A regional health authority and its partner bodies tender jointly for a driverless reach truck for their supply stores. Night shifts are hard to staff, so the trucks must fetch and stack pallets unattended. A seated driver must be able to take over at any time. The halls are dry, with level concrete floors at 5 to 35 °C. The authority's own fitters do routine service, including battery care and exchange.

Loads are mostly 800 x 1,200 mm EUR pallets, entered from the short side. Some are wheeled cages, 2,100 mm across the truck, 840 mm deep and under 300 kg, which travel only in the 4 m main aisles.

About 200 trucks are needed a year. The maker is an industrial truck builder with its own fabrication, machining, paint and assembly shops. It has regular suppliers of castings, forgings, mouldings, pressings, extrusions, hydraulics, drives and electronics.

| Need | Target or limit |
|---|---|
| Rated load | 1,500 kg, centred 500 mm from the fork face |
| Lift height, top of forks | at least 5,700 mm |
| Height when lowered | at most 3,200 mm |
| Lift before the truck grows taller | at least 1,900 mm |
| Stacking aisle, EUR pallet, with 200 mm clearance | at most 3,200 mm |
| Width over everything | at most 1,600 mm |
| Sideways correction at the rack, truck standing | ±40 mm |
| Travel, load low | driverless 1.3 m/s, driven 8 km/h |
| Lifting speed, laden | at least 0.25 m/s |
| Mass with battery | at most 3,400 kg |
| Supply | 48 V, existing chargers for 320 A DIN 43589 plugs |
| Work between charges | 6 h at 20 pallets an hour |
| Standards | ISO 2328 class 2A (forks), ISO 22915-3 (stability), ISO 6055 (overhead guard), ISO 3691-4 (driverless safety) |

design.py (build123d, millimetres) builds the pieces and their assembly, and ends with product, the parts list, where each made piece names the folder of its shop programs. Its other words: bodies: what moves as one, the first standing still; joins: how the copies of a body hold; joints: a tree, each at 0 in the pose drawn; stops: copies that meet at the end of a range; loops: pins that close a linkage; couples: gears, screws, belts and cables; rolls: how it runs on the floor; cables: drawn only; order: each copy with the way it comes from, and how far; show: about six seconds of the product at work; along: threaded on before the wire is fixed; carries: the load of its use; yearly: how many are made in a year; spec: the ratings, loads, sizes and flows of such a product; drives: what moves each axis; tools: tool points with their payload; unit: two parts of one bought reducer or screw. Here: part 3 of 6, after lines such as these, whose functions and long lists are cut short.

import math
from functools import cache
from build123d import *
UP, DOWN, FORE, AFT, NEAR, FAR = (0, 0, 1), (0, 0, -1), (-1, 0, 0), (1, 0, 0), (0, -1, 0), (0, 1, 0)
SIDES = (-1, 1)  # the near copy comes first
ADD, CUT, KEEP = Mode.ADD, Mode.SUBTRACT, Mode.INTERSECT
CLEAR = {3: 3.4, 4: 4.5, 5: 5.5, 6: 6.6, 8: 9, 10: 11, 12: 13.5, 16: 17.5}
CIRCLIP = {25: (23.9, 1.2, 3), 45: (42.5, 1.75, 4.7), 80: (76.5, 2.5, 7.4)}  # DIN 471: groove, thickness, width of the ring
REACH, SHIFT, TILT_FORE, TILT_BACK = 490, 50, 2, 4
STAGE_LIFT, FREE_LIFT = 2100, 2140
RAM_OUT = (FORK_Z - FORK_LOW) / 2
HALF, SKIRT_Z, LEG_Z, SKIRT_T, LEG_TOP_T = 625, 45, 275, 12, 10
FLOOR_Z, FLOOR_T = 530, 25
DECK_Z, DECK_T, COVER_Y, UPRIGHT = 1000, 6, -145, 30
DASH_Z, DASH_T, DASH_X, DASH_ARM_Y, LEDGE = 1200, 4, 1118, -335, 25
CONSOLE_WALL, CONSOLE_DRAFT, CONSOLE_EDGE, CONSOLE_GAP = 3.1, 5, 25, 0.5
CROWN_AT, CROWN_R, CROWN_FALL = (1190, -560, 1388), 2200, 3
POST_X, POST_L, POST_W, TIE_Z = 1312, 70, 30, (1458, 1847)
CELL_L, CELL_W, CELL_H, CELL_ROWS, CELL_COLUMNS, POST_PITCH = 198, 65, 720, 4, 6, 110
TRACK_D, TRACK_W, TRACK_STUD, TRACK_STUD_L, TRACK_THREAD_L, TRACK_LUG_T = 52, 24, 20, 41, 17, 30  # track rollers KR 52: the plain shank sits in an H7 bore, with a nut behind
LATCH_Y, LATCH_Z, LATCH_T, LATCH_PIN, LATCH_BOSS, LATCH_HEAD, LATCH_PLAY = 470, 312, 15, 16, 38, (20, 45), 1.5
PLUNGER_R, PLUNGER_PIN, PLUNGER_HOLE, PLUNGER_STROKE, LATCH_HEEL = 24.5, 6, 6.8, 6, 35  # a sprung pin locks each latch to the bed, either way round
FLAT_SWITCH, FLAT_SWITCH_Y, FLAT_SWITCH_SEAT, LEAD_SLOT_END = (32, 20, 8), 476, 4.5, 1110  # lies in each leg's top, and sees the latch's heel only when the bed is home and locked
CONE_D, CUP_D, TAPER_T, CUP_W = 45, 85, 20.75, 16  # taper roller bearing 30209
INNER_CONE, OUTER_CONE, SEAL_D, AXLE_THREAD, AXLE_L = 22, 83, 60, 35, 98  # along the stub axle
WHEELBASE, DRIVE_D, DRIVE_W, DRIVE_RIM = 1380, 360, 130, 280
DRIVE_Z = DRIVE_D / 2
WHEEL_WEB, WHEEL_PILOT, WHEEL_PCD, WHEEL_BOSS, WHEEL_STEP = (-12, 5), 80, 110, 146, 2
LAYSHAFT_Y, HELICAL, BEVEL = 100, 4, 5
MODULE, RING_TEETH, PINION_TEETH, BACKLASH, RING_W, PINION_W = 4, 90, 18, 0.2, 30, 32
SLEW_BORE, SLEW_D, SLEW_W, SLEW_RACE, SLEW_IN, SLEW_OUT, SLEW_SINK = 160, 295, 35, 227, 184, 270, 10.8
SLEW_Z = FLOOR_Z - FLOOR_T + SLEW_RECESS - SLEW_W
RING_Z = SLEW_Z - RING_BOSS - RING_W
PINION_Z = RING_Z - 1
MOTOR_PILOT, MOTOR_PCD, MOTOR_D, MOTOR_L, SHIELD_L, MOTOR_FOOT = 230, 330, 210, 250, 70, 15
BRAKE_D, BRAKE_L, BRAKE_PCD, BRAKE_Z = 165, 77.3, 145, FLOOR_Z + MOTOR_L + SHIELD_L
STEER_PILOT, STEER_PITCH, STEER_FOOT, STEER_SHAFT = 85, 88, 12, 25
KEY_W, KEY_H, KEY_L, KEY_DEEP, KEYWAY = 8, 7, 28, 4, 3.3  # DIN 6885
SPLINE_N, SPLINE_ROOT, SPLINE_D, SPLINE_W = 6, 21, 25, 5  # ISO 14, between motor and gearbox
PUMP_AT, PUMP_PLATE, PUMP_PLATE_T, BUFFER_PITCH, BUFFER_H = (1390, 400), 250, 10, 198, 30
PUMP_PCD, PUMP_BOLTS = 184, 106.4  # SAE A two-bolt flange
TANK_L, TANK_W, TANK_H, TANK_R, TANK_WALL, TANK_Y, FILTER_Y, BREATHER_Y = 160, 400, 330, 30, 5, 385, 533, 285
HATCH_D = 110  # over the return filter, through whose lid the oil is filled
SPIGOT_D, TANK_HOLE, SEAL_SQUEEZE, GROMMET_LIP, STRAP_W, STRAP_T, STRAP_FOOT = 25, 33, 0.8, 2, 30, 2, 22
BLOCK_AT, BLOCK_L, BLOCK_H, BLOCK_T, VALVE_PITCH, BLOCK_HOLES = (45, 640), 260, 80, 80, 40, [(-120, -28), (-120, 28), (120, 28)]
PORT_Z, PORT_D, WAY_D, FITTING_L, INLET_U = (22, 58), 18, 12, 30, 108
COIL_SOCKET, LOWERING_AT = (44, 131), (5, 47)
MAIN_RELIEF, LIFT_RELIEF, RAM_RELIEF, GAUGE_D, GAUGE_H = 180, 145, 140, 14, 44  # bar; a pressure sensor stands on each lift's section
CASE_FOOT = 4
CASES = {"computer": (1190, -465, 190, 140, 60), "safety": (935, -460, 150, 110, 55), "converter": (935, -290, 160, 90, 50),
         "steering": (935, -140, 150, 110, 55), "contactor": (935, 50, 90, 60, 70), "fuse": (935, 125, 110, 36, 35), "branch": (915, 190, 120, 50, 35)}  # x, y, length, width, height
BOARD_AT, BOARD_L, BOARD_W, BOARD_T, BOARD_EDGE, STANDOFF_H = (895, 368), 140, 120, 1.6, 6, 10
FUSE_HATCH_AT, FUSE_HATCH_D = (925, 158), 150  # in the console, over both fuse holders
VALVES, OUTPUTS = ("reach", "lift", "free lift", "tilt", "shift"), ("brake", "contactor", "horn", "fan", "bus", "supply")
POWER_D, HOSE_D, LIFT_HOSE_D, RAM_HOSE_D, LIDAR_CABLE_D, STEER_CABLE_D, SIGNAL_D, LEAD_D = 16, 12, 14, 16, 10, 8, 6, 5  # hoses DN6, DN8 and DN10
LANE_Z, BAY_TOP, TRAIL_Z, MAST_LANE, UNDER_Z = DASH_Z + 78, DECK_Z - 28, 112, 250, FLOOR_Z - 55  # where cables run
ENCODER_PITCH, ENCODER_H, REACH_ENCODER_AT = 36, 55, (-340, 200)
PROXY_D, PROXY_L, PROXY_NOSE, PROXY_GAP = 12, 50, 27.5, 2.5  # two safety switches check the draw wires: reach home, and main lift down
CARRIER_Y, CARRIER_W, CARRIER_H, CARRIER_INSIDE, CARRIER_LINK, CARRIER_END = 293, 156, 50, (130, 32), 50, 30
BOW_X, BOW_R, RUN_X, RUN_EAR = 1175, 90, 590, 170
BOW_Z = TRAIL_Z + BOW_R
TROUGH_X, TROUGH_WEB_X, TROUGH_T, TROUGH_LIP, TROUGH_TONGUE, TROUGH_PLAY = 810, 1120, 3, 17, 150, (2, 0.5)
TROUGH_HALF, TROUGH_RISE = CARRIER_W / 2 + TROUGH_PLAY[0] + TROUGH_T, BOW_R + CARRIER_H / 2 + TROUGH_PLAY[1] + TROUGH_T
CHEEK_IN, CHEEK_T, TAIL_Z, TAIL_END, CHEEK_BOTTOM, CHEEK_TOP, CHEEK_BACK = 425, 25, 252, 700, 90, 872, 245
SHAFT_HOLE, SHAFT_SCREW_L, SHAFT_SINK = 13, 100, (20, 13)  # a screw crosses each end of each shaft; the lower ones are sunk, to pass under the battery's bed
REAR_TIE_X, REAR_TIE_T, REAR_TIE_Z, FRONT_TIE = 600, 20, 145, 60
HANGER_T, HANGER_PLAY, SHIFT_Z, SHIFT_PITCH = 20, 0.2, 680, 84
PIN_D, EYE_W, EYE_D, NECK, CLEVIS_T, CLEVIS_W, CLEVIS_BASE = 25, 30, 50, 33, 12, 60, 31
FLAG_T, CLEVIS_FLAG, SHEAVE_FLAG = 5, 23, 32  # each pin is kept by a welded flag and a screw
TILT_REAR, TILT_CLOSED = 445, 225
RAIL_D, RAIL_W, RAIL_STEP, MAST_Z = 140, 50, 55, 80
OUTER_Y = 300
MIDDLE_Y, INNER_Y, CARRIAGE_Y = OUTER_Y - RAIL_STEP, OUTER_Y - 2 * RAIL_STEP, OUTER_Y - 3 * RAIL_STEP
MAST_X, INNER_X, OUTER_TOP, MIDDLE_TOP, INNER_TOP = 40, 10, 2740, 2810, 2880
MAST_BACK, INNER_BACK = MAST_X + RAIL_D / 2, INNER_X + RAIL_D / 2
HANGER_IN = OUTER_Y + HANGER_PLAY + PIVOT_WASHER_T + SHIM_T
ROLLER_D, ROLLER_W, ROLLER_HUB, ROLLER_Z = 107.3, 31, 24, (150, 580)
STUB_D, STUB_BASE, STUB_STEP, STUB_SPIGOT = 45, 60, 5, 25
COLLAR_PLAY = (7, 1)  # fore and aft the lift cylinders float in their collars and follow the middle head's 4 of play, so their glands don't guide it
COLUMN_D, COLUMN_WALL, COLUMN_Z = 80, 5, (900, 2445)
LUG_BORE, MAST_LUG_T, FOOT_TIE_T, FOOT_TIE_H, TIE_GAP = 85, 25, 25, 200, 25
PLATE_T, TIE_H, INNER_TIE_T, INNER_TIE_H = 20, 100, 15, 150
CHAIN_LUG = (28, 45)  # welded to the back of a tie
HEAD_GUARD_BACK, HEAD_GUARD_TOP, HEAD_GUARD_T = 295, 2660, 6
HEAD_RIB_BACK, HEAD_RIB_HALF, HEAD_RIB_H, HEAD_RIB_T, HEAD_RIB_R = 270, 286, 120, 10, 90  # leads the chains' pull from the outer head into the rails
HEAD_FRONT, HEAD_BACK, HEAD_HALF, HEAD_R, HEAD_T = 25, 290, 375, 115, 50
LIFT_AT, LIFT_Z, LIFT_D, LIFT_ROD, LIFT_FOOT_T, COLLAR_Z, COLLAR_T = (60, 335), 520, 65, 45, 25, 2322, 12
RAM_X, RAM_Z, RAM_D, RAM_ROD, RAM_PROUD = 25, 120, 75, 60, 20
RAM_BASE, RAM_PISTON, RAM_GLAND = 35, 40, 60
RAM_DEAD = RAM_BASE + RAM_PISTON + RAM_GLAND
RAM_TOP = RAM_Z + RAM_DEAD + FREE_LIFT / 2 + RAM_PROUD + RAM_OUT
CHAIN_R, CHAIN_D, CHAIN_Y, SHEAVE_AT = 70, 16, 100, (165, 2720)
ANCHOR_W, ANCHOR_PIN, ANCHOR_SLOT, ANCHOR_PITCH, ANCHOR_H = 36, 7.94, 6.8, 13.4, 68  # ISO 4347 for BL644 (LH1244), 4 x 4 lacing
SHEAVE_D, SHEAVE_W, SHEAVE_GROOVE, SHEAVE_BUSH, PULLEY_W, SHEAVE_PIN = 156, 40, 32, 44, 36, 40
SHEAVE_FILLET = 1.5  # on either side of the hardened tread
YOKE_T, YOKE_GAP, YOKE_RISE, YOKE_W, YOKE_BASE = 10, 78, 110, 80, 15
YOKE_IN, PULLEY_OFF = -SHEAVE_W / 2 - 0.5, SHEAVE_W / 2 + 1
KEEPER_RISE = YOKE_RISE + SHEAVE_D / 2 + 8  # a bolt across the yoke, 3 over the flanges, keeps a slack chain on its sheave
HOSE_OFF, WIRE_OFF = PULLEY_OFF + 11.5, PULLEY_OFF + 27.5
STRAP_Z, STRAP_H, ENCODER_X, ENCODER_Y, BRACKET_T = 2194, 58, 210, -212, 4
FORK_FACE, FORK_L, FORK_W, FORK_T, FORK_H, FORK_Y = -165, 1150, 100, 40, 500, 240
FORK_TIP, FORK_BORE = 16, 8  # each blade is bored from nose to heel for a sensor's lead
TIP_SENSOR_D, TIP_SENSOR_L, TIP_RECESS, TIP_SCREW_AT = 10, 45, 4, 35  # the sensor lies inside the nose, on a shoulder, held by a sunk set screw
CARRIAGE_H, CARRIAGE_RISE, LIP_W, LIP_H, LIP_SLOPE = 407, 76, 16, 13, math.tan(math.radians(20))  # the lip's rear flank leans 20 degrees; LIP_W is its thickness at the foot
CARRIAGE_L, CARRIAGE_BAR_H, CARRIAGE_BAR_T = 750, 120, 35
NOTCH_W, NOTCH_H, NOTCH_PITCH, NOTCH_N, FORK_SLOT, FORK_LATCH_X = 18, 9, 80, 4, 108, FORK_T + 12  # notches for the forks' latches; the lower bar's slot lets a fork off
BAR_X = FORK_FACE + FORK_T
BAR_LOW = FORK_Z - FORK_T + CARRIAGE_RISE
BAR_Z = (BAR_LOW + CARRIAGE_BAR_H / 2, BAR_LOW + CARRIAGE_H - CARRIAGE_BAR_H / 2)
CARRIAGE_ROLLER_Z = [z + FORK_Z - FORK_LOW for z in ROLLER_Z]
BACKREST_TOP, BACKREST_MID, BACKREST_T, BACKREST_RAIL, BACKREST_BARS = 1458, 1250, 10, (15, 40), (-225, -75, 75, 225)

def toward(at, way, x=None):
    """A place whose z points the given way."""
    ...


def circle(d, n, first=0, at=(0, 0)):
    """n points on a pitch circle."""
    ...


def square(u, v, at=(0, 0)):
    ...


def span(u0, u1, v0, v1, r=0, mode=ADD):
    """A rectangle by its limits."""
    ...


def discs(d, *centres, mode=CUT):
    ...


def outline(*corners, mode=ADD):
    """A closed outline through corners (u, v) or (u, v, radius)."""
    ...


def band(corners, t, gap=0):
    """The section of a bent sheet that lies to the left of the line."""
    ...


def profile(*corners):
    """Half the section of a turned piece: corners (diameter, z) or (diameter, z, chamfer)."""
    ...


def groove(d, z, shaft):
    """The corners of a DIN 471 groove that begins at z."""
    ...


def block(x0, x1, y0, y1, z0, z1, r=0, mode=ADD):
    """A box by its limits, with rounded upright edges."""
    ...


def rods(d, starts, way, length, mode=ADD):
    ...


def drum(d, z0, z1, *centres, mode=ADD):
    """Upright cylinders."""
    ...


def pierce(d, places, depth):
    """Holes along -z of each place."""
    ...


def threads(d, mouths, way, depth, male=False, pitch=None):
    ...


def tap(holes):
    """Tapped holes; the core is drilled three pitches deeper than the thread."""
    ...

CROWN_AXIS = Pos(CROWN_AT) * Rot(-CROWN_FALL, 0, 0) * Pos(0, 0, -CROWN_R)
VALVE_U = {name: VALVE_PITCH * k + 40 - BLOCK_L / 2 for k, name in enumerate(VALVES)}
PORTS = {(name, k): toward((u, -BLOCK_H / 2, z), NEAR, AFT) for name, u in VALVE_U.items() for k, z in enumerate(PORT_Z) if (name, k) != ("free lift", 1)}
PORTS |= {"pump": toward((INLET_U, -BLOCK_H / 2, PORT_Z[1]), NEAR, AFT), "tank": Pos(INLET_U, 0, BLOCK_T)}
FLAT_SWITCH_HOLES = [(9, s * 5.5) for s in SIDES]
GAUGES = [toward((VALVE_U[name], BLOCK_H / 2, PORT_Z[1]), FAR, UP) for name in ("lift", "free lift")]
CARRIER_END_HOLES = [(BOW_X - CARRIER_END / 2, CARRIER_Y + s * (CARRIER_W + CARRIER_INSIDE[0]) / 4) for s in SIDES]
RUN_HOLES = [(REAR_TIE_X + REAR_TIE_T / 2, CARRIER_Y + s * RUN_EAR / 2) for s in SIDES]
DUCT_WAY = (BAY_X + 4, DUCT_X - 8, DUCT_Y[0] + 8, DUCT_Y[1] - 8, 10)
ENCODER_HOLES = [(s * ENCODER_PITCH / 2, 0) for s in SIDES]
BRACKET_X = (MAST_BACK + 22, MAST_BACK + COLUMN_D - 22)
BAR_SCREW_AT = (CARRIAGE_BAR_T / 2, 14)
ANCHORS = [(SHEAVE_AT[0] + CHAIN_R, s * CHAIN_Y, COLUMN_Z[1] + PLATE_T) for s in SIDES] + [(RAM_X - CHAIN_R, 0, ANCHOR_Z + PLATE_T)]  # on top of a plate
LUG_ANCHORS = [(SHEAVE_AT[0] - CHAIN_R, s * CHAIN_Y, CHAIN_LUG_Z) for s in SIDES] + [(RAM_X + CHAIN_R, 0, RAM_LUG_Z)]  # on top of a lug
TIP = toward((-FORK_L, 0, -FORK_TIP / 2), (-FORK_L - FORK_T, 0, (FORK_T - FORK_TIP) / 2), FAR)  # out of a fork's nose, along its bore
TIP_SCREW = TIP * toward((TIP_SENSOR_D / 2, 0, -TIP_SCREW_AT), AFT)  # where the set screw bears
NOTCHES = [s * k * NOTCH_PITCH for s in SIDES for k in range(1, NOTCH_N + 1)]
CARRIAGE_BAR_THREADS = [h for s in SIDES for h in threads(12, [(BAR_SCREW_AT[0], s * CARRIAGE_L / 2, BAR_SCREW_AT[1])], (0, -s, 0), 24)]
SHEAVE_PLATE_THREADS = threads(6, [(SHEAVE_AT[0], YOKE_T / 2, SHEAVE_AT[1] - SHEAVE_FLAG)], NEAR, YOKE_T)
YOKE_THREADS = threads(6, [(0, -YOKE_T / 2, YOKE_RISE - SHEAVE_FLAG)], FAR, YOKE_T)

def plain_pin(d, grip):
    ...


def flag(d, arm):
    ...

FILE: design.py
def make_outer_head():
    front, back, arm = MAST_BACK + TIE_GAP, HEAD_GUARD_BACK - 20, OUTER_Y - RAIL_W
    with BuildPart() as head:
        with BuildSketch():
            outline((MAST_BACK, -OUTER_Y), (back, -OUTER_Y, 70), (back, OUTER_Y, 70), (MAST_BACK, OUTER_Y), (MAST_BACK, arm), (front, arm, 15), (front, -arm, 15), (MAST_BACK, -arm))
            discs(CLEAR[16], *[a[:2] for a in ANCHORS[:2]])
            discs(36, *[(ANCHORS[0][0], s * (CHAIN_Y + HOSE_OFF + 7)) for s in SIDES])
            discs(20, (ENCODER_X - ENCODER_H / 2, ENCODER_Y))
        extrude(amount=PLATE_T)
    return head.part


def make_head_rib():
    with BuildPart() as rib:
        with BuildSketch():
            band([(MAST_BACK, -HEAD_RIB_HALF), *[(HEAD_RIB_BACK, s * HEAD_RIB_HALF, HEAD_RIB_R) for s in SIDES], (MAST_BACK, HEAD_RIB_HALF)], HEAD_RIB_T)
        extrude(amount=HEAD_RIB_H)
    return rib.part


def make_head_guard():
    low = COLUMN_Z[1] + PLATE_T
    with BuildPart() as guard:
        with BuildSketch(Plane.XZ):
            outline((MAST_BACK, low), (HEAD_GUARD_BACK, low, 105), (HEAD_GUARD_BACK, HEAD_GUARD_TOP, 55), (MAST_BACK, HEAD_GUARD_TOP))
        extrude(amount=HEAD_GUARD_T / 2, both=True)
    return guard.part


def make_cylinder_foot():
    with BuildPart() as foot:
        with BuildSketch():
            outline((-45, OUTER_Y - LIFT_AT[1]), (45, OUTER_Y - LIFT_AT[1]), (45, 35, 35), (-45, 35, 35))
            discs(CLEAR[12], (0, 0))
        extrude(amount=LIFT_FOOT_T / 2, both=True)
    return foot.part


def make_cylinder_collar():
    web, front = OUTER_Y - LIFT_AT[1], MAST_X - RAIL_D / 2 - LIFT_AT[0]
    with BuildPart() as collar:
        with BuildSketch():
            outline((front, web), (50, web), (50, 46, 44), (-44, 46, 40), (front, web + 20, 10))
            SlotOverall(*[LIFT_D + 2 * play for play in COLLAR_PLAY], mode=CUT)
            span(-20, 20, web, 0, mode=CUT)
        extrude(amount=COLLAR_T / 2, both=True)
    return collar.part


def make_encoder_bracket():
    back = ENCODER_X + BRACKET_T
    with BuildPart() as bracket:
        with BuildSketch():
            band([(MAST_BACK + 6, -OUTER_Y - BRACKET_T), (back, -OUTER_Y - BRACKET_T, 2 * BRACKET_T), (back, ENCODER_Y + 32)], BRACKET_T)
        extrude(amount=STRAP_H / 2, both=True)
        rods(CLEAR[5], [(x, -OUTER_Y, 0) for x in BRACKET_X], NEAR, BRACKET_T, CUT)
        rods(CLEAR[5], [(back, ENCODER_Y + u, 0) for u, _ in ENCODER_HOLES], FORE, BRACKET_T, CUT)
    return bracket.part


def make_middle_head():
    arm = MIDDLE_Y - RAIL_W
    with BuildPart() as head:
        with BuildSketch():
            outline((HEAD_FRONT, -HEAD_HALF), (HEAD_BACK, -HEAD_HALF, HEAD_R), (HEAD_BACK, HEAD_HALF, HEAD_R), (HEAD_FRONT, HEAD_HALF),
                    (HEAD_FRONT, arm), (MAST_BACK + 2, arm, 20), (MAST_BACK + 2, -arm, 20), (HEAD_FRONT, -arm))
            discs(CLEAR[16], *[(LIFT_AT[0], s * LIFT_AT[1]) for s in SIDES])
        extrude(amount=HEAD_T)
    return head.part


def make_sheave_plate():
    front, back, low = MAST_BACK + 4, HEAD_BACK + 20, SHEAVE_AT[1] - 80
    with BuildPart() as plate:
        with BuildSketch(Plane.XZ):
            outline((front, low, 30), (back, low, 80), (back, MIDDLE_TOP, 35), (front, MIDDLE_TOP))
            discs(SHEAVE_PIN + 0.3, SHEAVE_AT)
        extrude(amount=YOKE_T / 2, both=True)
        tap(SHEAVE_PLATE_THREADS)
    return plate.part


def make_chain_lug():
    front, (deep, wide) = INNER_BACK - LUG_ANCHORS[0][0], CHAIN_LUG
    with BuildPart() as lug:
        block(front, front + deep, -wide / 2, wide / 2, -INNER_TIE_H, 0)
        drum(CLEAR[16], -INNER_TIE_H, 0, mode=CUT)
    return lug.part


def make_ram_foot():
    back = INNER_BACK - INNER_TIE_T - RAM_X
    with BuildPart() as foot:
        with BuildSketch():
            outline((-42, -60, 40), (back, -60), (back, 60), (-42, 60, 40))
            discs(CLEAR[12], (0, 0))
        extrude(amount=-PLATE_T)
    return foot.part


def make_ram_collar():
    back = INNER_BACK - INNER_TIE_T - RAM_X
    with BuildPart() as collar:
        with BuildSketch():
            outline((-48, -56, 48), (back, -56), (back, 56), (-48, 56, 48))
            discs(RAM_D + 0.5, (0, 0))
            span(0, back, -26, 26, mode=CUT)
        extrude(amount=COLLAR_T)
    return collar.part


def make_yoke_base():
    with BuildPart() as base:
        with BuildSketch():
            span(-YOKE_W / 2, YOKE_W / 2, YOKE_IN, YOKE_IN + YOKE_GAP)
            discs(CLEAR[12], (0, 0))
        extrude(amount=YOKE_BASE)
    return base.part


def make_yoke_plate():
    half, top = YOKE_W / 2, KEEPER_RISE + 20
    with BuildPart() as plate:
        with BuildSketch(Plane.XZ):
            outline((-half, 0), (half, 0), (half, YOKE_RISE + 20, 60), (18, top, 18), (-18, top, 18), (-half, YOKE_RISE + 20, 60))
            discs(CLEAR[10], (0, KEEPER_RISE))
            discs(SHEAVE_PIN + 0.3, (0, YOKE_RISE))
        extrude(amount=YOKE_T / 2, both=True)
        tap(YOKE_THREADS)
    return plate.part


def make_sheave(bore=SHEAVE_BUSH):
    edge, side, tread = SHEAVE_W / 2, SHEAVE_GROOVE / 2, 2 * CHAIN_R - CHAIN_D
    with BuildPart() as sheave:
        with BuildSketch(Plane.XZ):
            profile((bore, -edge), (SHEAVE_D, -edge, 1), (SHEAVE_D, -side), (tread, -side), (tread, side), (SHEAVE_D, side), (SHEAVE_D, edge, 1), (bore, edge, 1 + (SHEAVE_BUSH - bore) / 2))
        revolve(axis=Axis.Z)
        fillet([e for e in sheave.edges().filter_by(GeomType.CIRCLE) if math.isclose(2 * e.radius, tread)], SHEAVE_FILLET)
    return sheave.part


def make_hose_pulley():
    bore, corners = SHEAVE_PIN + 0.2, []
    for at, d in ((HOSE_OFF - PULLEY_OFF, RAM_HOSE_D), (WIRE_OFF - PULLEY_OFF, 8)):
        corners += [(SHEAVE_D, at - d / 2 - 0.5), (2 * CHAIN_R - d, at - d / 2 - 0.5), (2 * CHAIN_R - d, at + d / 2 + 0.5), (SHEAVE_D, at + d / 2 + 0.5)]
    with BuildPart() as pulley:
        with BuildSketch(Plane.XZ):
            profile((bore, 0), (SHEAVE_D, 0, 0.5), *corners, (SHEAVE_D, PULLEY_W, 0.5), (bore, PULLEY_W, 1))
        revolve(axis=Axis.Z)
    return pulley.part


def make_sheave_pin():
    return plain_pin(SHEAVE_PIN - 0.04, YOKE_GAP + 2 * YOKE_T)


def make_sheave_flag():
    return flag(SHEAVE_PIN, SHEAVE_FLAG)


# ---------------------------------------------------------------- fork carriage
def lipped_bar(gaps, wide, deep):
    top = CARRIAGE_BAR_H / 2
    with BuildPart() as bar:
        with BuildSketch(Plane.XZ):
            span(0, CARRIAGE_BAR_T, -top, top)
            outline((LIP_W, top - LIP_H), (CARRIAGE_BAR_T, top - LIP_H), (CARRIAGE_BAR_T, top), (LIP_W - LIP_H * LIP_SLOPE, top), mode=CUT)  # the lip that the forks hook over
        extrude(amount=CARRIAGE_L / 2, both=True)
        for y in gaps:
            block(0, LIP_W, y - wide / 2, y + wide / 2, top - deep, top, mode=CUT)
        tap(CARRIAGE_BAR_THREADS)
    return bar.part


def make_carriage_bar():
    return lipped_bar(NOTCHES, NOTCH_W, NOTCH_H)


def make_lower_bar():
    return lipped_bar([0], FORK_SLOT, LIP_H)


def make_roller_plate():
    front, back, low, top = BAR_X + CARRIAGE_BAR_T, INNER_X + 42, CARRIAGE_ROLLER_Z[0] - 45, CARRIAGE_ROLLER_Z[1] + 45
    with BuildPart() as plate:
        with BuildSketch(Plane.XZ):
            outline((front, low), (back, low, 30), (back, top, 30), (INNER_X - 45, top, 30), (front, BAR_Z[1] + 45))
            discs(STUB_SPIGOT, *[(INNER_X, z) for z in CARRIAGE_ROLLER_Z])
        extrude(amount=PLATE_T / 2, both=True)
    return plate.part


SENSOR_HOLES = [(BAR_X + CARRIAGE_BAR_T + 20, y) for y in (49, 85)]


def make_anchor_plate():
    with BuildPart() as plate:
        with BuildSketch():
            span(BAR_X + CARRIAGE_BAR_T, ANCHORS[2][0] + 18, PLATE_T - CARRIAGE_Y, CARRIAGE_Y - PLATE_T)
            discs(CLEAR[16], ANCHORS[2][:2])
            discs(10, (ANCHORS[2][0], WIRE_OFF))  # the pallet sensor's cable
            discs(CLEAR[5], *SENSOR_HOLES)
        extrude(amount=PLATE_T)
    return plate.part


BACKREST_HOLES = [(BAR_X + BAR_SCREW_AT[0], z + s * BAR_SCREW_AT[1]) for z, s in zip(BAR_Z, SIDES)]


def make_backrest_side():
    back = BAR_X + CARRIAGE_BAR_T + 5
    with BuildPart() as side:
        with BuildSketch(Plane.XZ):
            outline((BAR_X - 5, BAR_LOW + 15, 10), (back, BAR_LOW + 15, 10), (back, BACKREST_TOP, 30), (FORK_FACE, BACKREST_TOP, 5), (FORK_FACE, 1030, 40), (BAR_X - 5, 970, 40))
            discs(CLEAR[12], *BACKREST_HOLES)
        extrude(amount=BACKREST_T / 2, both=True)
    return side.part


def make_backrest_rail():
    with BuildPart() as rail:
        block(0, BACKREST_RAIL[0], -CARRIAGE_L / 2, CARRIAGE_L / 2, -BACKREST_RAIL[1], 0)
    return rail.part


BACKREST_RAIL_Z = (BACKREST_MID + BACKREST_RAIL[1], BACKREST_TOP - 5)


def make_backrest_bar():
    with BuildPart() as bar:
        block(0, BACKREST_T, -15, 15, BACKREST_RAIL_Z[0], BACKREST_RAIL_Z[1] - BACKREST_RAIL[1])
    return bar.part


# ---------------------------------------------------------------- standard parts
def ring(bore, d, z0, z1):
    with BuildPart() as part:
        drum(d, z0, z1)
        drum(bore, z0, z1, mode=CUT)
    return part.part


def bush(bore, d, z0, z1):
    with BuildPart() as part:
        with BuildSketch(Plane.XZ):
            profile((bore, z0, 0.3), (d, z0, 0.6), (d, z1, 0.6), (bore, z1, 0.3))
        revolve(axis=Axis.Z)
    return part.part


def hexagon(flats, z0, z1, mode=ADD, first=30):
    add(Solid.extrude(Face(Wire.make_polygon([(*p, z0) for p in circle(flats / math.cos(math.pi / 6), 6, first)])), (0, 0, z1 - z0)), mode=mode)


@cache
def screw(kind, d, length):
    """ISO 4762 cap, ISO 7380 button, ISO 4017 hexagon and ISO 4026 set screws."""
    key = {3: 2.5, 4: 3, 5: 4, 6: 5, 8: 6, 10: 8, 12: 10, 16: 14}[d]
    with BuildPart() as part:
        drum(d, -length, 0)
        if kind == "ISO4762":
            drum({3: 5.5, 4: 7, 5: 8.5, 6: 10, 8: 13, 10: 16, 12: 18, 16: 24}[d], 0, d)
            chamfer(part.edges().sort_by(Axis.Z)[-1], d / 10)
            hexagon(key, 0.45 * d, d, CUT)
        elif kind == "ISO7380":
            head = {4: 7.6, 5: 9.5, 6: 10.5, 8: 14}[d]
            drum(head, 0, 0.55 * d)
            fillet(part.edges().sort_by(Axis.Z)[-1], 0.45 * d)
            hexagon(key - 1, 0.15 * d, 0.55 * d, CUT)
        elif kind == "ISO4017":
            hexagon({10: 16, 12: 18, 16: 24}[d], 0, {10: 6.4, 12: 7.5, 16: 10}[d])
        else:
            hexagon(d / 2, -0.4 * d, 0, CUT)
    return part.part


SCREWS = {  # name: standard, thread, length; all are set with medium thread locker
    "Reach stop screw": ("ISO4017", 16, 45), "Shelf screw": ("ISO7380", 6, 20), "Scanner screw": ("ISO7380", 6, 16), "Slewing screw": ("ISO4762", 10, 70),
    "Drive plate screw": ("ISO4762", 10, 45), "Wheel bolt": ("ISO4017", 12, 30), "Motor screw": ("ISO4762", 10, 35), "Brake screw": ("ISO4762", 8, 90),
    "Steering motor screw": ("ISO4762", 8, 30), "Pump screw": ("ISO4762", 10, 25), "Buffer screw": ("ISO4762", 8, 20), "Block screw": ("ISO4762", 8, 90),
    "Inverter screw": ("ISO4762", 6, 30), "Cover screw": ("ISO7380", 6, 12), "Pedal screw": ("ISO7380", 6, 16), "Fan screw": ("ISO7380", 4, 12),
    "Deck screw": ("ISO7380", 8, 20), "Dash screw": ("ISO7380", 6, 16), "Case screw": ("ISO4762", 4, 8), "Board screw": ("ISO4762", 3, 6),
    "Console screw": ("ISO7380", 5, 8), "Guard screw": ("ISO4762", 16, 50), "Roof screw": ("ISO4762", 10, 25), "Strip screw": ("ISO4762", 10, 20),
    "Lidar screw": ("ISO4762", 6, 16), "Set screw": ("ISO4026", 12, 20), "Cover plate screw": ("ISO7380", 8, 16), "Tie screw": ("ISO4762", 5, 30),
    "Shift cylinder screw": ("ISO4762", 10, 35), "Cylinder screw": ("ISO4017", 12, 40), "Rod screw": ("ISO4017", 16, 80), "Yoke screw": ("ISO4762", 12, 35),
    "Bracket screw": ("ISO7380", 5, 12), "Backrest screw": ("ISO4017", 12, 30), "Flag screw": ("ISO4762", 6, 12), "Screen screw": ("ISO7380", 8, 20),
    "Shaft screw": ("ISO4762", 12, SHAFT_SCREW_L), "Lock screw": ("ISO4026", 12, 30), "Tiller screw": ("ISO7380", 6, 25), "Tip screw": ("ISO4026", 6, 25), "Carrier screw": ("ISO4762", 6, 20),
    "Keeper bolt": ("ISO4762", 10, 110), "Switch screw": ("ISO4762", 3, 10)}


def screws(name, places):
    return [place * screw(*SCREWS[name]) for place in places]


def hex_nut(d, flats, high):
    with BuildPart() as nut:
        hexagon(flats, 0, high)
        drum(d, 0, high, mode=CUT)
    return nut.part


def make_axle_nut():
    with BuildPart() as nut:  # KM7
        drum(52, 0, 8)
        drum(AXLE_THREAD, 0, 8, mode=CUT)
        with PolarLocations(26, 4):
            Box(4, 5, 16, mode=CUT)
    return nut.part


def make_panel_nut():
    with BuildPart() as nut:
        hexagon(27, -6, 0)
        drum(22, -6, 0, mode=CUT)
    return nut.part


def make_standoff():
    with BuildPart() as standoff:
        hexagon(5.5, 0, STANDOFF_H)
        drum(3, -DASH_T, 0)
        drum(3, STANDOFF_H - 6, STANDOFF_H, mode=CUT)
    return standoff.part


@cache
def circlip(d):
    floor, t, wide = CIRCLIP[d]
    with BuildPart() as clip:
        with BuildSketch():
            discs(floor + 1.6 * wide, (0, 0.2 * wide), mode=ADD)
            span(-d / 6, d / 6, -floor / 2 - 1.4 * wide, 0, 1)
            discs(floor, (0, 0))
            span(-d / 16, d / 16, -d, 0, mode=CUT)
        extrude(amount=t)
    return clip.part


def key_shape(shaft):
    """A parallel key as it lies in a shaft along z, on its +x side."""
    with BuildPart() as key:
        with BuildSketch(Plane.YZ.offset(shaft / 2 - KEY_DEEP)):
            SlotOverall(KEY_L, KEY_W, rotation=90)
        extrude(amount=KEY_H)
    return key.part


def make_taper_cup():
    with BuildPart() as cup:
        with BuildSketch(Plane.XZ):
            profile((69.1, 0), (CUP_D, 0, 1), (CUP_D, CUP_W), (77.6, CUP_W))
        revolve(axis=Axis.Z)
    return cup.part


def make_taper_cone():
    with BuildPart() as cone:  # the rollers are drawn as one ring
        with BuildSketch(Plane.XZ):
            profile((CONE_D, 1.75), (69.95, 1.75), (77.5, CUP_W), (76, 18), (63, 18), (63, TAPER_T), (CONE_D, TAPER_T, 1))
        revolve(axis=Axis.Z)
    return cone.part


def make_hub_seal():
    with BuildPart() as seal:
        with BuildSketch(Plane.XZ):
            profile((CUP_D, 0), (CUP_D, 8), (CUP_D - 4, 8), (CUP_D - 4, 2), (SEAL_D + 6, 2), (SEAL_D + 5, 7), (SEAL_D, 7), (SEAL_D, 5), (SEAL_D + 2, 0))
        revolve(axis=Axis.Z)
    return seal.part


def tyre(d, w, rim):
    with BuildPart() as part:
        with BuildSketch(Plane.XZ):
            outline((rim / 2, -w / 2), (rim / 2 + 6, -w / 2), (d / 2, 3 - w / 2, 7), (d / 2, w / 2 - 3, 7), (rim / 2 + 6, w / 2), (rim / 2, w / 2))
        revolve(axis=Axis.Z)
    return part.part


def roller(d, w):
    with BuildPart() as part:
        with BuildSketch(Plane.XZ):
            profile((STUB_D, 0, 0.5), (d, 0, 2), (d, w, 2), (70, w), (70, ROLLER_HUB), (STUB_D, ROLLER_HUB))
        revolve(axis=Axis.Z)
    return part.part


def anchor(seat):
    """A comb for the chain's inner links, on a bolt that passes a seat of this height."""
    with BuildPart() as part:
        drum(16, -seat - 28, 28)
        block(-11, 11, -ANCHOR_W / 2, ANCHOR_W / 2, 28, ANCHOR_H, 3)
        with Locations([(0, s * ANCHOR_PITCH / 2, ANCHOR_H) for s in SIDES]):
            Box(22, ANCHOR_SLOT, 48, mode=CUT)
        rods(ANCHOR_PIN, [(0, -ANCHOR_W / 2 - 3, ANCHOR_H - 11)], FAR, ANCHOR_W + 6)
    return part.part


def track_roller():
    shank, plain = TRACK_STUD - 0.01, TRACK_STUD_L - TRACK_THREAD_L
    with BuildPart() as part:
        with BuildSketch(Plane.XZ):
            profile((0, -TRACK_STUD_L), (TRACK_STUD, -TRACK_STUD_L, 1), (TRACK_STUD, -plain), (shank, -plain), (shank, 0), (37, 0), (37, 0.8), (TRACK_D, 0.8, 1), (TRACK_D, TRACK_W + 0.8, 1), (0, TRACK_W + 0.8))
        revolve(axis=Axis.Z)
        hexagon(10, TRACK_W - 5, TRACK_W + 1, CUT)
    return part.part


def make_plunger_body():
    with BuildPart() as body:
        drum(10, -LATCH_T, 0)
        hexagon(12, 0, 12)
        drum(PLUNGER_PIN + 0.1, -LATCH_T, 12, mode=CUT)
        drum(8.1, 1, 3 + PLUNGER_STROKE, mode=CUT)
    return body.part


def make_plunger_pin():
    tip = -LATCH_T - PLUNGER_STROKE
    with BuildPart() as pin:
        with BuildSketch(Plane.XZ):
            profile((0, tip), (PLUNGER_PIN, tip, 0.6), (PLUNGER_PIN, 1), (8, 1), (8, 3), (PLUNGER_PIN, 3), (PLUNGER_PIN, 12), (11, 12), (11, 19), (18, 22), (18, 27, 1), (0, 27))
        revolve(axis=Axis.Z)
    return pin.part


def make_latch_pivot():
    with BuildPart() as part:
        with BuildSketch(Plane.XZ):
            profile((0, -18), (12, -18, 1), (12, 0), (LATCH_PIN, 0), (LATCH_PIN, LATCH_T + 1), (24, LATCH_T + 1), (24, LATCH_T + 12, 1), (0, LATCH_T + 12))
        revolve(axis=Axis.Z)
        hexagon(8, LATCH_T + 6, LATCH_T + 12, CUT)
    return part.part


def links(x0, x1, outside, inside):
    """A straight length of the energy chain, open between the cross bars of its links."""
    for (wide, high), mode in ((outside, ADD), (inside, CUT)):
        block(x0, x1, CARRIER_Y - wide / 2, CARRIER_Y + wide / 2, TRAIL_Z - high / 2, TRAIL_Z + high / 2, mode=mode)
    with Locations(((x0 + x1) / 2, CARRIER_Y, TRAIL_Z)), GridLocations(CARRIER_LINK, 0, int((x1 - x0) / CARRIER_LINK) - 1, 1):
        Box(CARRIER_LINK - 20, CARRIER_INSIDE[0], CARRIER_H, mode=CUT)


def make_energy_chain():
    wide, high = CARRIER_INSIDE
    with BuildPart() as chain:
        with BuildSketch(Plane((BOW_X, CARRIER_Y, BOW_Z), x_dir=FAR, z_dir=AFT)), Locations((0, BOW_R)):
            Rectangle(CARRIER_W, CARRIER_H)
            Rectangle(wide, high, mode=CUT)
        revolve(axis=Axis((BOW_X, 0, BOW_Z), FAR), revolution_arc=180)
        with Locations(toward((BOW_X, CARRIER_Y, BOW_Z), FAR, UP)), PolarLocations(BOW_R, 6, 15, 180):
            Box(CARRIER_H + 10, CARRIER_LINK - 24, wide, mode=CUT)
        links(BOW_X - REACH / 2, BOW_X, (wide + 14, high + 8), CARRIER_INSIDE)  # the links that pass round the bow slide into the straight run
    return chain.part


def make_carrier_run():
    wide, high = CARRIER_INSIDE
    with BuildPart() as run:
        links(RUN_X, BOW_X - REACH / 2, (CARRIER_W, CARRIER_H), (wide + 15, high + 9))
        block(RUN_X, RUN_X + 40, CARRIER_Y - RUN_EAR / 2 - 8, CARRIER_Y + RUN_EAR / 2 + 8, TRAIL_Z + CARRIER_H / 2, REAR_TIE_Z, 4)
        drum(CLEAR[6], TRAIL_Z, REAR_TIE_Z, *RUN_HOLES, mode=CUT)
    return run.part


CARRIER_END_THREADS = threads(6, [(*h, BOW_Z + TROUGH_RISE - TROUGH_T) for h in CARRIER_END_HOLES], DOWN, 20)


def make_carrier_end():
    (wide, high), z = CARRIER_INSIDE, BOW_Z + BOW_R
    with BuildPart() as end:
        block(BOW_X - CARRIER_END, BOW_X, CARRIER_Y - CARRIER_W / 2, CARRIER_Y + CARRIER_W / 2, z - CARRIER_H / 2, BOW_Z + TROUGH_RISE - TROUGH_T)
        chamfer(end.edges().filter_by(Axis.X), 2)
        block(BOW_X - CARRIER_END, BOW_X, CARRIER_Y - wide / 2, CARRIER_Y + wide / 2, z - high / 2, z + high / 2, mode=CUT)
        tap(CARRIER_END_THREADS)
    return end.part


def make_cable_tie():
    with BuildPart() as tie:
        with BuildSketch():
            outline((-POST_L / 2 - 13, -POST_W / 2 - 1.2, 5), (POST_L / 2 + 1.2, -POST_W / 2 - 1.2, 1), (POST_L / 2 + 1.2, POST_W / 2 + 1.2, 1), (-POST_L / 2 - 13, POST_W / 2 + 1.2, 10))
            outline((-POST_L / 2 - 11.8, -POST_W / 2, 4), (POST_L / 2, -POST_W / 2), (POST_L / 2, POST_W / 2), (-POST_L / 2 - 11.8, POST_W / 2, 9), mode=CUT)
        extrude(amount=4, both=True)
    return tie.part


def grommet(hole, bore, t):
    with BuildPart() as part:
        with BuildSketch(Plane.XZ):
            profile((bore, GROMMET_LIP, 0.5), (hole + 5, GROMMET_LIP, 1), (hole + 5, 0), (hole, 0), (hole, -t), (hole + 3, -t), (hole - 1, -t - 3), (bore, -t - 3, 0.5))
        revolve(axis=Axis.Z)
    return part.part


def make_deck_plug():
    with BuildPart() as plug:
        add(grommet(HATCH_D, HATCH_D - 10, DECK_T))
        drum(HATCH_D - 4, -1, GROMMET_LIP)
    return plug.part


def make_fuse_hatch():
    with BuildPart() as lid:  # it follows the console's crown
        for d, top, bottom, mode in ((FUSE_HATCH_D + 12, -3, 0, ADD), (FUSE_HATCH_D, 0, CONSOLE_WALL, ADD), (FUSE_HATCH_D + 3, CONSOLE_WALL, CONSOLE_WALL + 3, ADD), (FUSE_HATCH_D - 10, 1, 10, CUT)):
            with BuildPart(mode=mode):
                with Locations(CROWN_AXIS):
                    Cylinder(CROWN_R - top, 6 * HALF, rotation=(90, 0, 0))
                    Cylinder(CROWN_R - bottom, 6 * HALF, rotation=(90, 0, 0), mode=CUT)
                drum(d, DASH_Z, CROWN_AT[2], FUSE_HATCH_AT, mode=KEEP)
    return lid.part


def make_duct_edging():
    x0, x1, y0, y1, r = DUCT_WAY
    with BuildPart() as edging:
        for grow, z0, z1, mode in ((2, 0, 2, ADD), (0, -DASH_T, 0, ADD), (2, -DASH_T - 2, -DASH_T, ADD), (-1.5, -DASH_T - 2, 2, CUT)):
            block(x0 - grow, x1 + grow, y0 - grow, y1 + grow, z0, z1, r + grow, mode)
    return edging.part


def make_buffer():
    with BuildPart() as buffer:
        drum(40, 0, BUFFER_H)
        drum(8, -20, 0)
        drum(8, BUFFER_H - 12, BUFFER_H, mode=CUT)
    return buffer.part


# ---------------------------------------------------------------- bought units: drive and steering
GEARBOX_THREADS = threads(10, [(*p, RING_Z) for p in circle(SLEW_IN, 8)], DOWN, 16)
HELICAL_Z = (382, 408)
WHEEL_AXIS = toward((0, 0, DRIVE_Z), FAR, AFT)

OUTPUT_THREADS = threads(12, [(*p, WHEEL_WEB[1]) for p in circle(WHEEL_PCD, 5)], UP, 13)


def make_gearbox_housing():
    low, top = DRIVE_D + 12, RING_Z - 12
    with BuildPart() as housing:
        drum(250, low, top)
        drum(180, low, top, (0, LAYSHAFT_Y))
        drum(220, top, RING_Z)
        drum(SLEW_BORE - 0.04, RING_Z, SLEW_Z + SLEW_W - 5)
        with BuildSketch(Plane.XZ.offset(-DRIVE_W / 2 - 3)):
            discs(200, (0, DRIVE_Z), mode=ADD)
            outline((-96, DRIVE_Z), (96, DRIVE_Z), (62, low), (-62, low))
        extrude(amount=-68)
        rods(120, [(0, 20, DRIVE_Z)], FAR, 50)
        rods(150, [(0, 130, DRIVE_Z)], FAR, 14)  # the cover over the crown wheel
        rods(176, [(0, 75, DRIVE_Z)], FAR, 47, CUT)
        rods(60.1, [(0, 20, DRIVE_Z)], FAR, 56, CUT)
        drum(166, HELICAL_Z[0] - 0.2, HELICAL_Z[1] + 0.2, (0, LAYSHAFT_Y), mode=CUT)
        drum(44, HELICAL_Z[0] - 0.2, HELICAL_Z[1] + 0.2, mode=CUT)
        drum(36.1, DRIVE_Z, HELICAL_Z[0], (0, LAYSHAFT_Y), mode=CUT)
        drum(34.1, HELICAL_Z[1], FLOOR_Z, mode=CUT)
        tap(GEARBOX_THREADS)
    return housing.part


def spline(play, z0, z1, mode=ADD):
    with BuildSketch(Plane.XY.offset(z0)) as section:
        with PolarLocations(SPLINE_D / 2, SPLINE_N):
            Rectangle(SPLINE_D / 2, SPLINE_W + play)
        Circle((SPLINE_D + play) / 2, mode=KEEP)
        Circle((SPLINE_ROOT + play) / 2)
    extrude(section.sketch, amount=z1 - z0, mode=mode)


def make_gearbox_input():
    with BuildPart() as pinion:
        drum(2 * LAYSHAFT_Y / (HELICAL + 1) - 0.5, *HELICAL_Z)
        drum(34, HELICAL_Z[1], SLEW_Z + 20)
        spline(0.06, SLEW_Z - 20, SLEW_Z + 20, CUT)
    return pinion.part


def make_gearbox_layshaft():
    wheel = 2 * LAYSHAFT_Y * HELICAL / (HELICAL + 1) - 0.5
    with BuildPart() as shaft:
        with BuildSketch(Plane.XZ):
            profile((0, DRIVE_Z + 65), (130 / BEVEL, DRIVE_Z + 65), (170 / BEVEL, DRIVE_Z + 85), (36, DRIVE_Z + 90), (36, HELICAL_Z[0]), (wheel, HELICAL_Z[0]), (wheel, HELICAL_Z[1]), (0, HELICAL_Z[1]))
        revolve(axis=Axis.Z)
    return shaft.part


def make_gearbox_output():
    face = LAYSHAFT_Y - 0.5
    with BuildPart() as shaft:
        with BuildSketch(Plane.XZ):
            profile((0, WHEEL_WEB[0]), (WHEEL_PILOT - 0.04, WHEEL_WEB[0], 1), (WHEEL_PILOT - 0.04, WHEEL_WEB[1]), (140, WHEEL_WEB[1]), (140, 18), (70, 18), (70, 19.8), (60, 19.8), (60, 75.2),
                    (170, 75.2), (170, face - 85 / BEVEL), (130, face - 65 / BEVEL), (130, 82), (0, 82))
        revolve(axis=Axis.Z)
        drum(12, WHEEL_WEB[1], 18, *circle(WHEEL_PCD, 5), mode=CUT)
    return shaft.part


SLEW_THREADS = threads(10, [(*p, SLEW_W) for p in circle(SLEW_OUT, 8, 22.5)], DOWN, SLEW_W)


def make_slewing_outer():
    with BuildPart() as race:
        with BuildSketch(Plane.XZ):
            profile((SLEW_RACE + 0.2, 0), (SLEW_D, 0, 1.5), (SLEW_D, SLEW_W, 1.5), (SLEW_RACE + 0.2, SLEW_W), (SLEW_RACE + 0.2, SLEW_W / 2 + 10), (SLEW_RACE + 20.2, SLEW_W / 2), (SLEW_RACE + 0.2, SLEW_W / 2 - 10))
        revolve(axis=Axis.Z)
        drum(10, 0, SLEW_W, *circle(SLEW_OUT, 8, 22.5), mode=CUT)
    return race.part


def make_slewing_inner():
    with BuildPart() as race:  # the row of balls is drawn as a ridge on this ring
        with BuildSketch(Plane.XZ):
            profile((SLEW_BORE, 0, 1), (SLEW_RACE, 0), (SLEW_RACE, SLEW_W / 2 - 10), (SLEW_RACE + 20, SLEW_W / 2), (SLEW_RACE, SLEW_W / 2 + 10), (SLEW_RACE, SLEW_W), (SLEW_BORE, SLEW_W))
        revolve(axis=Axis.Z)
        with Locations((0, 0, SLEW_W)), PolarLocations(SLEW_IN / 2, 8):
            CounterBoreHole(CLEAR[10] / 2, 8.75, SLEW_SINK)
    return race.part


def motor_case(d, length):
    """A stator between its tie rods, with three power terminals toward -x."""
    drum(d, 0, length)
    drum(8, 0, length, *circle(d + 4, 4, 60))
    block(-d / 2 - 22, 0, -50, 50, length - 60, length - 5, 6)
    rods(12, [(-d / 2 - 22, y, length - 32) for y in (-32, 0, 32)], FORE, 14)


def end_shield(d, bore):
    """An aluminium end shield with cooling slots."""
    drum(d + 16, 0, SHIELD_L)
    with Locations((0, 0, SHIELD_L / 2)), PolarLocations(d / 2 + 4, 24):
        Box(24, 12, SHIELD_L - 24, mode=CUT)
    drum(bore, 0, SHIELD_L, mode=CUT)


def make_traction_stator():
    with BuildPart() as stator:
        motor_case(MOTOR_D, MOTOR_L)
        with BuildSketch():
            Circle(MOTOR_PILOT / 2 + 5)
            for angle in (45, 135):
                SlotCenterToCenter(MOTOR_PCD, 28, rotation=angle)
            discs(CLEAR[10], *circle(MOTOR_PCD, 4, 45))
        extrude(amount=MOTOR_FOOT)
        drum(MOTOR_PILOT - 0.05, -8, 0)
        drum(131, 25, MOTOR_L, mode=CUT)
        drum(35.1, -8, 25, mode=CUT)
    return stator.part


SHIELD_THREADS = threads(8, [(*p, SHIELD_L) for p in circle(BRAKE_PCD, 3, 90)], DOWN, 16)


def make_traction_shield():
    with BuildPart() as shield:
        end_shield(MOTOR_D, 35.1)
        block(-MOTOR_D / 2 - 24, 12 - MOTOR_D / 2, -12, 12, 20, 50, 3)  # speed sensor
        tap(SHIELD_THREADS)
    return shield.part


BRAKE_KEY_Z = MOTOR_L + SHIELD_L + 26


def make_traction_rotor():
    top = MOTOR_L + SHIELD_L
    with BuildPart() as rotor:
        with BuildSketch(Plane.XZ):
            profile((0, -20), (35, -20), (35, 25.2), (50, 25.2), (50, 45), (130, 45), (130, MOTOR_L - 20), (50, MOTOR_L - 20), (50, MOTOR_L - 0.2),
                    (35, MOTOR_L - 0.2), (35, top + 8), (30, top + 8), (30, top + 50, 1), (0, top + 50))
        revolve(axis=Axis.Z)
        spline(0, SLEW_Z - 18 - FLOOR_Z, -20)
        with Locations((0, 0, BRAKE_KEY_Z)):
            add(key_shape(30), mode=CUT)
    return rotor.part


def make_brake_body():
    with BuildPart() as body:  # flange, sleeves, armature plate and coil
        drum(BRAKE_D, 22.1, BRAKE_L)
        chamfer(body.edges().sort_by(Axis.Z)[-1], 1.6)
        add(ring(BRAKE_D - 6, BRAKE_D, 32, 32.6), mode=CUT)
        drum(BRAKE_D, 0, 10.9)
        drum(13, 0, 23, *circle(BRAKE_PCD, 3, 90))
        drum(49, 0, BRAKE_L, mode=CUT)
        drum(8.4, 0, BRAKE_L, *circle(BRAKE_PCD, 3, 90), mode=CUT)
    return body.part


def make_brake_disc():
    with BuildPart() as disc:
        drum(130, 11, 22)
        drum(48, 11, 41)
        drum(30, 11, 41, mode=CUT)
        block(0, 15 + KEYWAY, -KEY_W / 2, KEY_W / 2, 11, 41, mode=CUT)
    return disc.part


def make_steering_motor():
    with BuildPart() as motor:
        block(-55, 55, -55, 55, 0, STEER_FOOT, 10)
        drum(STEER_PILOT - 0.05, -FLOOR_T, 0)
        drum(100, STEER_FOOT, 120)  # planetary reducer
        drum(108, 120, 290)
        drum(70, 290, 315)  # absolute encoder
        for z in (135, 150, 255, 270):
            add(ring(102, 110, z, z + 7), mode=CUT)
        drum(CLEAR[8], 0, STEER_FOOT, *square(STEER_PITCH, STEER_PITCH), mode=CUT)
        drum(35.1, -FLOOR_T, 20, mode=CUT)
        drum(70.4, 19.8, 40.2, mode=CUT)
    return motor.part


def make_steering_output():
    shaft, top = STEER_SHAFT - 0.01, FLOOR_Z - PINION_Z
    with BuildPart() as output:
        with BuildSketch(Plane.XZ):
            profile((0, -5), (shaft, -5, 1), *groove(STEER_SHAFT, -1.3, shaft), (shaft, PINION_W), (35, PINION_W), (35, top + 20), (70, top + 20), (70, top + 40), (0, top + 40))
        revolve(axis=Axis.Z)
        with Locations((0, 0, PINION_W / 2)):
            add(key_shape(STEER_SHAFT), mode=CUT)
    return output.part


def make_centre_switch():
    with BuildPart() as switch:
        drum(12, RING_Z + RING_W + 2 - FLOOR_Z, 20)
        hexagon(17, 0, 4)
    return switch.part


def make_safety_switch():
    with BuildPart() as switch:
        drum(PROXY_D, -PROXY_NOSE, PROXY_L - PROXY_NOSE)
        hexagon(17, 0, 4)
    return switch.part


def make_latch_switch():
    long, wide, high = FLAT_SWITCH
    with BuildPart() as switch:
        block(-long / 2, long / 2, -wide / 2, wide / 2, 0, high, 2)
        drum(CLEAR[3], 0, high, *FLAT_SWITCH_HOLES, mode=CUT)
        drum(6, FLAT_SWITCH_SEAT, high, *FLAT_SWITCH_HOLES, mode=CUT)
    return switch.part


# ---------------------------------------------------------------- bought units: hydraulics
PUMP_MOTOR_L = 280
PUMP_MOTOR_THREADS = threads(10, circle(PUMP_PCD, 4) + circle(PUMP_BOLTS, 2, 90), UP, 18)


def make_pump_motor():
    with BuildPart() as motor:
        motor_case(MOTOR_D, PUMP_MOTOR_L)
        tap(PUMP_MOTOR_THREADS)
    return motor.part


def make_pump_motor_shield():
    with BuildPart() as shield:
        end_shield(MOTOR_D, 30)
    return shield.part


def make_gear_pump():
    with BuildPart() as pump:
        with BuildSketch():
            SlotCenterToCenter(PUMP_BOLTS, 26, rotation=90)
            Circle(48)
            discs(CLEAR[10], *circle(PUMP_BOLTS, 2, 90))
        extrude(amount=-10)
        block(-50, 50, -40, 40, -115, -10, 16)
        rods(36, [(-64, 0, -92)], AFT, 20)  # pressure flange
        drum(40, -127, -115)  # suction flange
        rods(18, [(24, -38, -95)], NEAR, 24)  # the relief valve's setting screw
    return pump.part


def barbed_stem(length):
    """Pushed through a tank seal, behind which its barb catches."""
    barb = -GROMMET_LIP - TANK_WALL - 3
    with BuildSketch(Plane.XZ) as section:
        profile((0, 0), (0, -length), (SPIGOT_D, -length, 1), (SPIGOT_D, barb - 4), (SPIGOT_D + 2, barb), (SPIGOT_D, barb), (SPIGOT_D, 0))
    revolve(section.sketch, axis=Axis.Z)


def make_return_filter():
    with BuildPart() as part:
        barbed_stem(TANK_H - 40)  # the return pipe ends under the lowest oil level
        drum(84, 0, 70)
        drum(96, 70, 83)
        rods(28, [(0, 0, 24)], NEAR, 58)
    return part.part


def make_breather():
    with BuildPart() as cap:
        barbed_stem(20)
        drum(50, 0, 45)
        fillet(cap.edges().sort_by(Axis.Z)[-1], 8)
    return cap.part


def make_tank_spigot():
    with BuildPart() as spigot:
        barbed_stem(17)
        drum(TANK_HOLE + 5, 0, 8)
        drum(SPIGOT_D, 8, 45)
        drum(19, -17, 45, mode=CUT)
    return spigot.part


VALVE_BLOCK_THREADS = [h for d, ports in ((PORT_D, PORTS.values()), (GAUGE_D, GAUGES)) for port in ports for h in threads(d, [port.position], -Plane(port).z_dir, 14)]


def make_valve_block():
    up, out = COIL_SOCKET
    with BuildPart() as valve:
        block(-BLOCK_L / 2, BLOCK_L / 2, -BLOCK_H / 2, BLOCK_H / 2, 0, BLOCK_T)
        with Locations((sum(VALVE_U.values()) / len(VALVES), 0, BLOCK_T)), GridLocations(VALVE_PITCH, 0, len(VALVES) + 1, 1):  # the joints between the sections
            Box(1, BLOCK_H, 2, mode=CUT)
        for u in VALVE_U.values():
            drum(36, BLOCK_T, out + 19, (u, -19), (u, 19))  # one coil for each way
            block(u - 7, u + 7, -19, up, out - 11, out + 11)  # keyed socket
        rods(20, [(-BLOCK_L / 2, *LOWERING_AT)], FORE, 50)  # the screw that lowers the load by hand
        for d, high in ((24, 14), (16, 34)):  # each lift's relief valve, under a sealed cap
            rods(d, [(gauge.position.X, BLOCK_H / 2, PORT_Z[0]) for gauge in GAUGES], FAR, high)
        drum(CLEAR[8], 0, BLOCK_T, *BLOCK_HOLES, mode=CUT)
        rods(WAY_D, [PORTS["pump"].position], FAR, (BLOCK_H + WAY_D) / 2, CUT)  # the inlet section's bypass; the other ways are left off
        tap(VALVE_BLOCK_THREADS)
    return valve.part


def make_pressure_sensor():
    with BuildPart() as sensor:
        drum(GAUGE_D, -12, 0)
        hexagon(22, 0, 9)
        drum(20, 9, GAUGE_H)
        rods(12, [(0, 0, GAUGE_H - 8)], AFT, 18)  # keyed socket
    return sensor.part


def make_port_fitting():
    with BuildPart() as fitting:
        drum(PORT_D, -12, FITTING_L)
        hexagon(24, 0, 9)
        hexagon(22, 14, FITTING_L - 2)
        drum(WAY_D, -12, FITTING_L, mode=CUT)
    return fitting.part


def eye(x, way):
    rods(EYE_D, [(x, -EYE_W / 2, 0)], FAR, EYE_W)
    block(min(x, x + way * (NECK + 1)), max(x, x + way * (NECK + 1)), -EYE_W / 2, EYE_W / 2, -18, 18)
    rods(PIN_D + 0.1, [(x, -EYE_W / 2, 0)], FAR, EYE_W, CUT)


def pinned_barrel(tube, bore, rod, closed, gland):
    """A double-acting cylinder's barrel, from its pin at the origin along +x; the ports face +z."""
    front = closed - NECK - 6
    with BuildPart() as barrel:
        rods(tube, [(NECK, 0, 0)], AFT, front - NECK)
        chamfer(barrel.edges().filter_by(GeomType.CIRCLE), 2)
        drum(24, 0, tube / 2 + 10, (NECK + 24, 0), (front - gland, 0))
        rods(bore, [(NECK + 20, 0, 0)], AFT, front - gland - NECK - 20, CUT)
        rods(rod + 0.1, [(front - gland, 0, 0)], AFT, gland, CUT)
        eye(0, 1)
    return barrel.part


def pinned_rod(bore, rod, closed):
    with BuildPart() as part:
        rods(bore - 0.1, [(NECK + 20, 0, 0)], AFT, 25)
        rods(rod, [(NECK + 20, 0, 0)], AFT, closed - 2 * NECK - 20)
        eye(closed, -1)
    return part.part


def make_tilt_barrel():
    with BuildPart() as barrel:
        add(pinned_barrel(75, 63, 35, TILT_CLOSED, 32))
        rods(18, [TILT_SOCKET], NEAR, 25)  # the stroke sensor's socket
    return barrel.part


TILT_SOCKET = (NECK + 11, 52, 0)
RAM_BASE_THREADS = threads(12, [(0, 0, 0)], UP, 22)


def ram_barrel(d, rod, stroke):
    top = stroke + RAM_DEAD
    with BuildPart() as barrel:
        drum(d, 0, top)
        add(ring(d - 2, d, top - 42, top - 40), mode=CUT)  # the joint of the screwed gland
        drum(d - 10, RAM_BASE, top - RAM_GLAND, mode=CUT)
        drum(rod + 0.1, top - RAM_GLAND, top, mode=CUT)
        rods(14, [(d / 2, 0, RAM_BASE / 2)], FORE, 12, CUT)  # port with hose-burst valve
        tap(RAM_BASE_THREADS)
    return barrel.part


def make_free_lift_barrel():
    with BuildPart() as barrel:
        add(ram_barrel(RAM_D, RAM_ROD, FREE_LIFT / 2))
        rods(18, [(-RAM_D / 2, 0, RAM_BASE / 2)], AFT, 8, CUT)  # the stroke sensor's socket
    return barrel.part


LIFT_ROD_L, RAM_ROD_L = MIDDLE_TOP - LIFT_Z - RAM_BASE, RAM_TOP - RAM_OUT - RAM_Z - RAM_BASE
LIFT_ROD_THREADS, RAM_ROD_THREADS = threads(16, [(0, 0, 0)], DOWN, 36), threads(12, [(0, 0, 0)], DOWN, 24)


def ram_rod(d, rod, length, holes):
    with BuildPart() as part:
        drum(rod, -length, 0)
        drum(d - 10.1, -length, RAM_PISTON - length)
        tap(holes)
    return part.part


SHIFT_BARREL_THREADS = threads(10, [(s * SHIFT_PITCH / 2, 0, 0) for s in SIDES], DOWN, 18)
SHIFT_OUT, SHIFT_SOCKET, SHIFT_PISTON = CHEEK_IN - HANGER_IN, 197, (-115, -90)
SHIFT_ROD_THREADS = threads(12, [(0, 0, SHIFT_OUT)], DOWN, 20)


def make_shift_barrel():
    with BuildPart() as barrel:
        with BuildSketch():
            SlotCenterToCenter(SHIFT_PITCH, 26)
            Circle(28)
            discs(10, *[(s * SHIFT_PITCH / 2, 0) for s in SIDES])
        extrude(amount=-18)
        drum(50, -185, 0)
        drum(24, -SHIFT_SOCKET, -185)  # the stroke sensor's socket
        rods(20, [(0, 0, z) for z in (-165, -40)], FAR, 34)
        drum(40, SHIFT_PISTON[0] - SHIFT, SHIFT_PISTON[1] + SHIFT, mode=CUT)
        drum(25.1, SHIFT_PISTON[1] + SHIFT, 0, mode=CUT)
    return barrel.part


def make_shift_rod():
    with BuildPart() as part:
        drum(25, SHIFT_PISTON[0], SHIFT_OUT)
        drum(39.9, *SHIFT_PISTON)
        tap(SHIFT_ROD_THREADS)
    return part.part


FORK_HOOK = CARRIAGE_RISE + CARRIAGE_H - FORK_T
FORK_THREADS = threads(20, [(FORK_LATCH_X, 0, FORK_HOOK + 25)], DOWN, 25) + threads(6, [(TIP_SCREW * Pos(0, 0, 32)).position], NEAR, 32)


def make_fork():
    low, back, foot = CARRIAGE_RISE - FORK_T - 1, FORK_T + CARRIAGE_BAR_T - 3, FORK_T + LIP_W + 0.5
    with BuildPart() as fork:
        with BuildSketch(Plane.XZ):
            outline((-FORK_L, 0), (0, 0, 18), (0, FORK_H, 6), (FORK_T, FORK_H), (FORK_T, -FORK_T, 45), (-FORK_L / 2, -FORK_T), (-FORK_L, -FORK_TIP))
            for z, way in ((FORK_HOOK, 1), (low, -1)):
                outline((FORK_T, z), (foot - LIP_H * LIP_SLOPE, z), (foot - LIP_SLOPE, z - way * (LIP_H - 1)), (back, z - way * (LIP_H - 1)), (back, z + way * 25, 10), (FORK_T, z + way * 25))
        extrude(amount=FORK_W / 2, both=True)
        with BuildSketch(Plane.XY.offset(-FORK_T)):
            outline((-FORK_L, -30, 20), (90 - FORK_L, -FORK_W / 2), (back, -FORK_W / 2), (back, FORK_W / 2), (90 - FORK_L, FORK_W / 2), (-FORK_L, 30, 20))
        extrude(amount=FORK_H + FORK_T, mode=KEEP)
        drum(20, FORK_HOOK, FORK_HOOK + 25, (FORK_LATCH_X, 0), mode=CUT)
        drum(16.2, FORK_HOOK - LIP_H, FORK_HOOK, (FORK_LATCH_X, 0), mode=CUT)
        pierce(FORK_BORE, [TIP], FORK_L + FORK_T)
        pierce(TIP_SENSOR_D + 0.1, [TIP], TIP_RECESS + TIP_SENSOR_L - 1)
        rods(6, [(TIP * Pos(0, 0, -TIP_SCREW_AT)).position], FAR, FORK_W / 2, CUT)
    return fork.part


def make_fork_latch():
    with BuildPart() as latch:  # its pin is drawn down in the notch, with the body
        with BuildSketch(Plane.XZ):
            profile((0, -24 - NOTCH_H), (16, -24 - NOTCH_H, 1), (16, -24), (20, -24), (20, 0), (23, 0), (23, 10, 1), (8, 10), (8, 34), (22, 38), (22, 48, 2), (0, 48))
        revolve(axis=Axis.Z)
    return latch.part


def make_tip_sensor():
    with BuildPart() as sensor:
        drum(TIP_SENSOR_D, -TIP_SENSOR_L, 0)
        chamfer(sensor.edges().filter_by(GeomType.CIRCLE), 0.3)
        drum(7, -0.5, 0, mode=CUT)  # lens
    return sensor.part


# ---------------------------------------------------------------- bought units: electrics and cab
def make_cell():
    with BuildPart() as cell:
        block(0.1 - CELL_W / 2, CELL_W / 2 - 0.1, 0.1 - CELL_L / 2, CELL_L / 2 - 0.1, 0, CELL_H - 30)
        chamfer(cell.edges().group_by(Axis.Z)[0].filter_by(Axis.Y), 5)
        drum(26, CELL_H - 30, CELL_H - 8, *[(0, s * POST_PITCH / 2) for s in SIDES])
        drum(38, CELL_H - 30, CELL_H)
    return cell.part


def controller_case(name):
    """A sealed unit on a foot with two ears; its keyed sockets face +y."""
    _, _, length, wide, high = CASES[name]
    with BuildPart() as case:
        block(-length / 2 - 17, length / 2 + 17, -wide / 2, wide / 2, 0, CASE_FOOT, 5)
        block(-length / 2, length / 2, -wide / 2, wide / 2, 0, high, 6)
        if name in ("contactor", "fuse"):
            drum(14, high, high + 14, *[(s * length / 4, 0) for s in SIDES])
        else:
            with Locations((0, 0, high)), GridLocations(14, 0, length // 14 - 1, 1):
                Box(7, wide, 16, mode=CUT)
            with Locations((0, wide / 2, 22)), GridLocations(40, 0, 3, 1):
                Box(28, 24, 18)
        drum(CLEAR[4], 0, CASE_FOOT, *[(s * (length / 2 + 9), 0) for s in SIDES], mode=CUT)
    return case.part
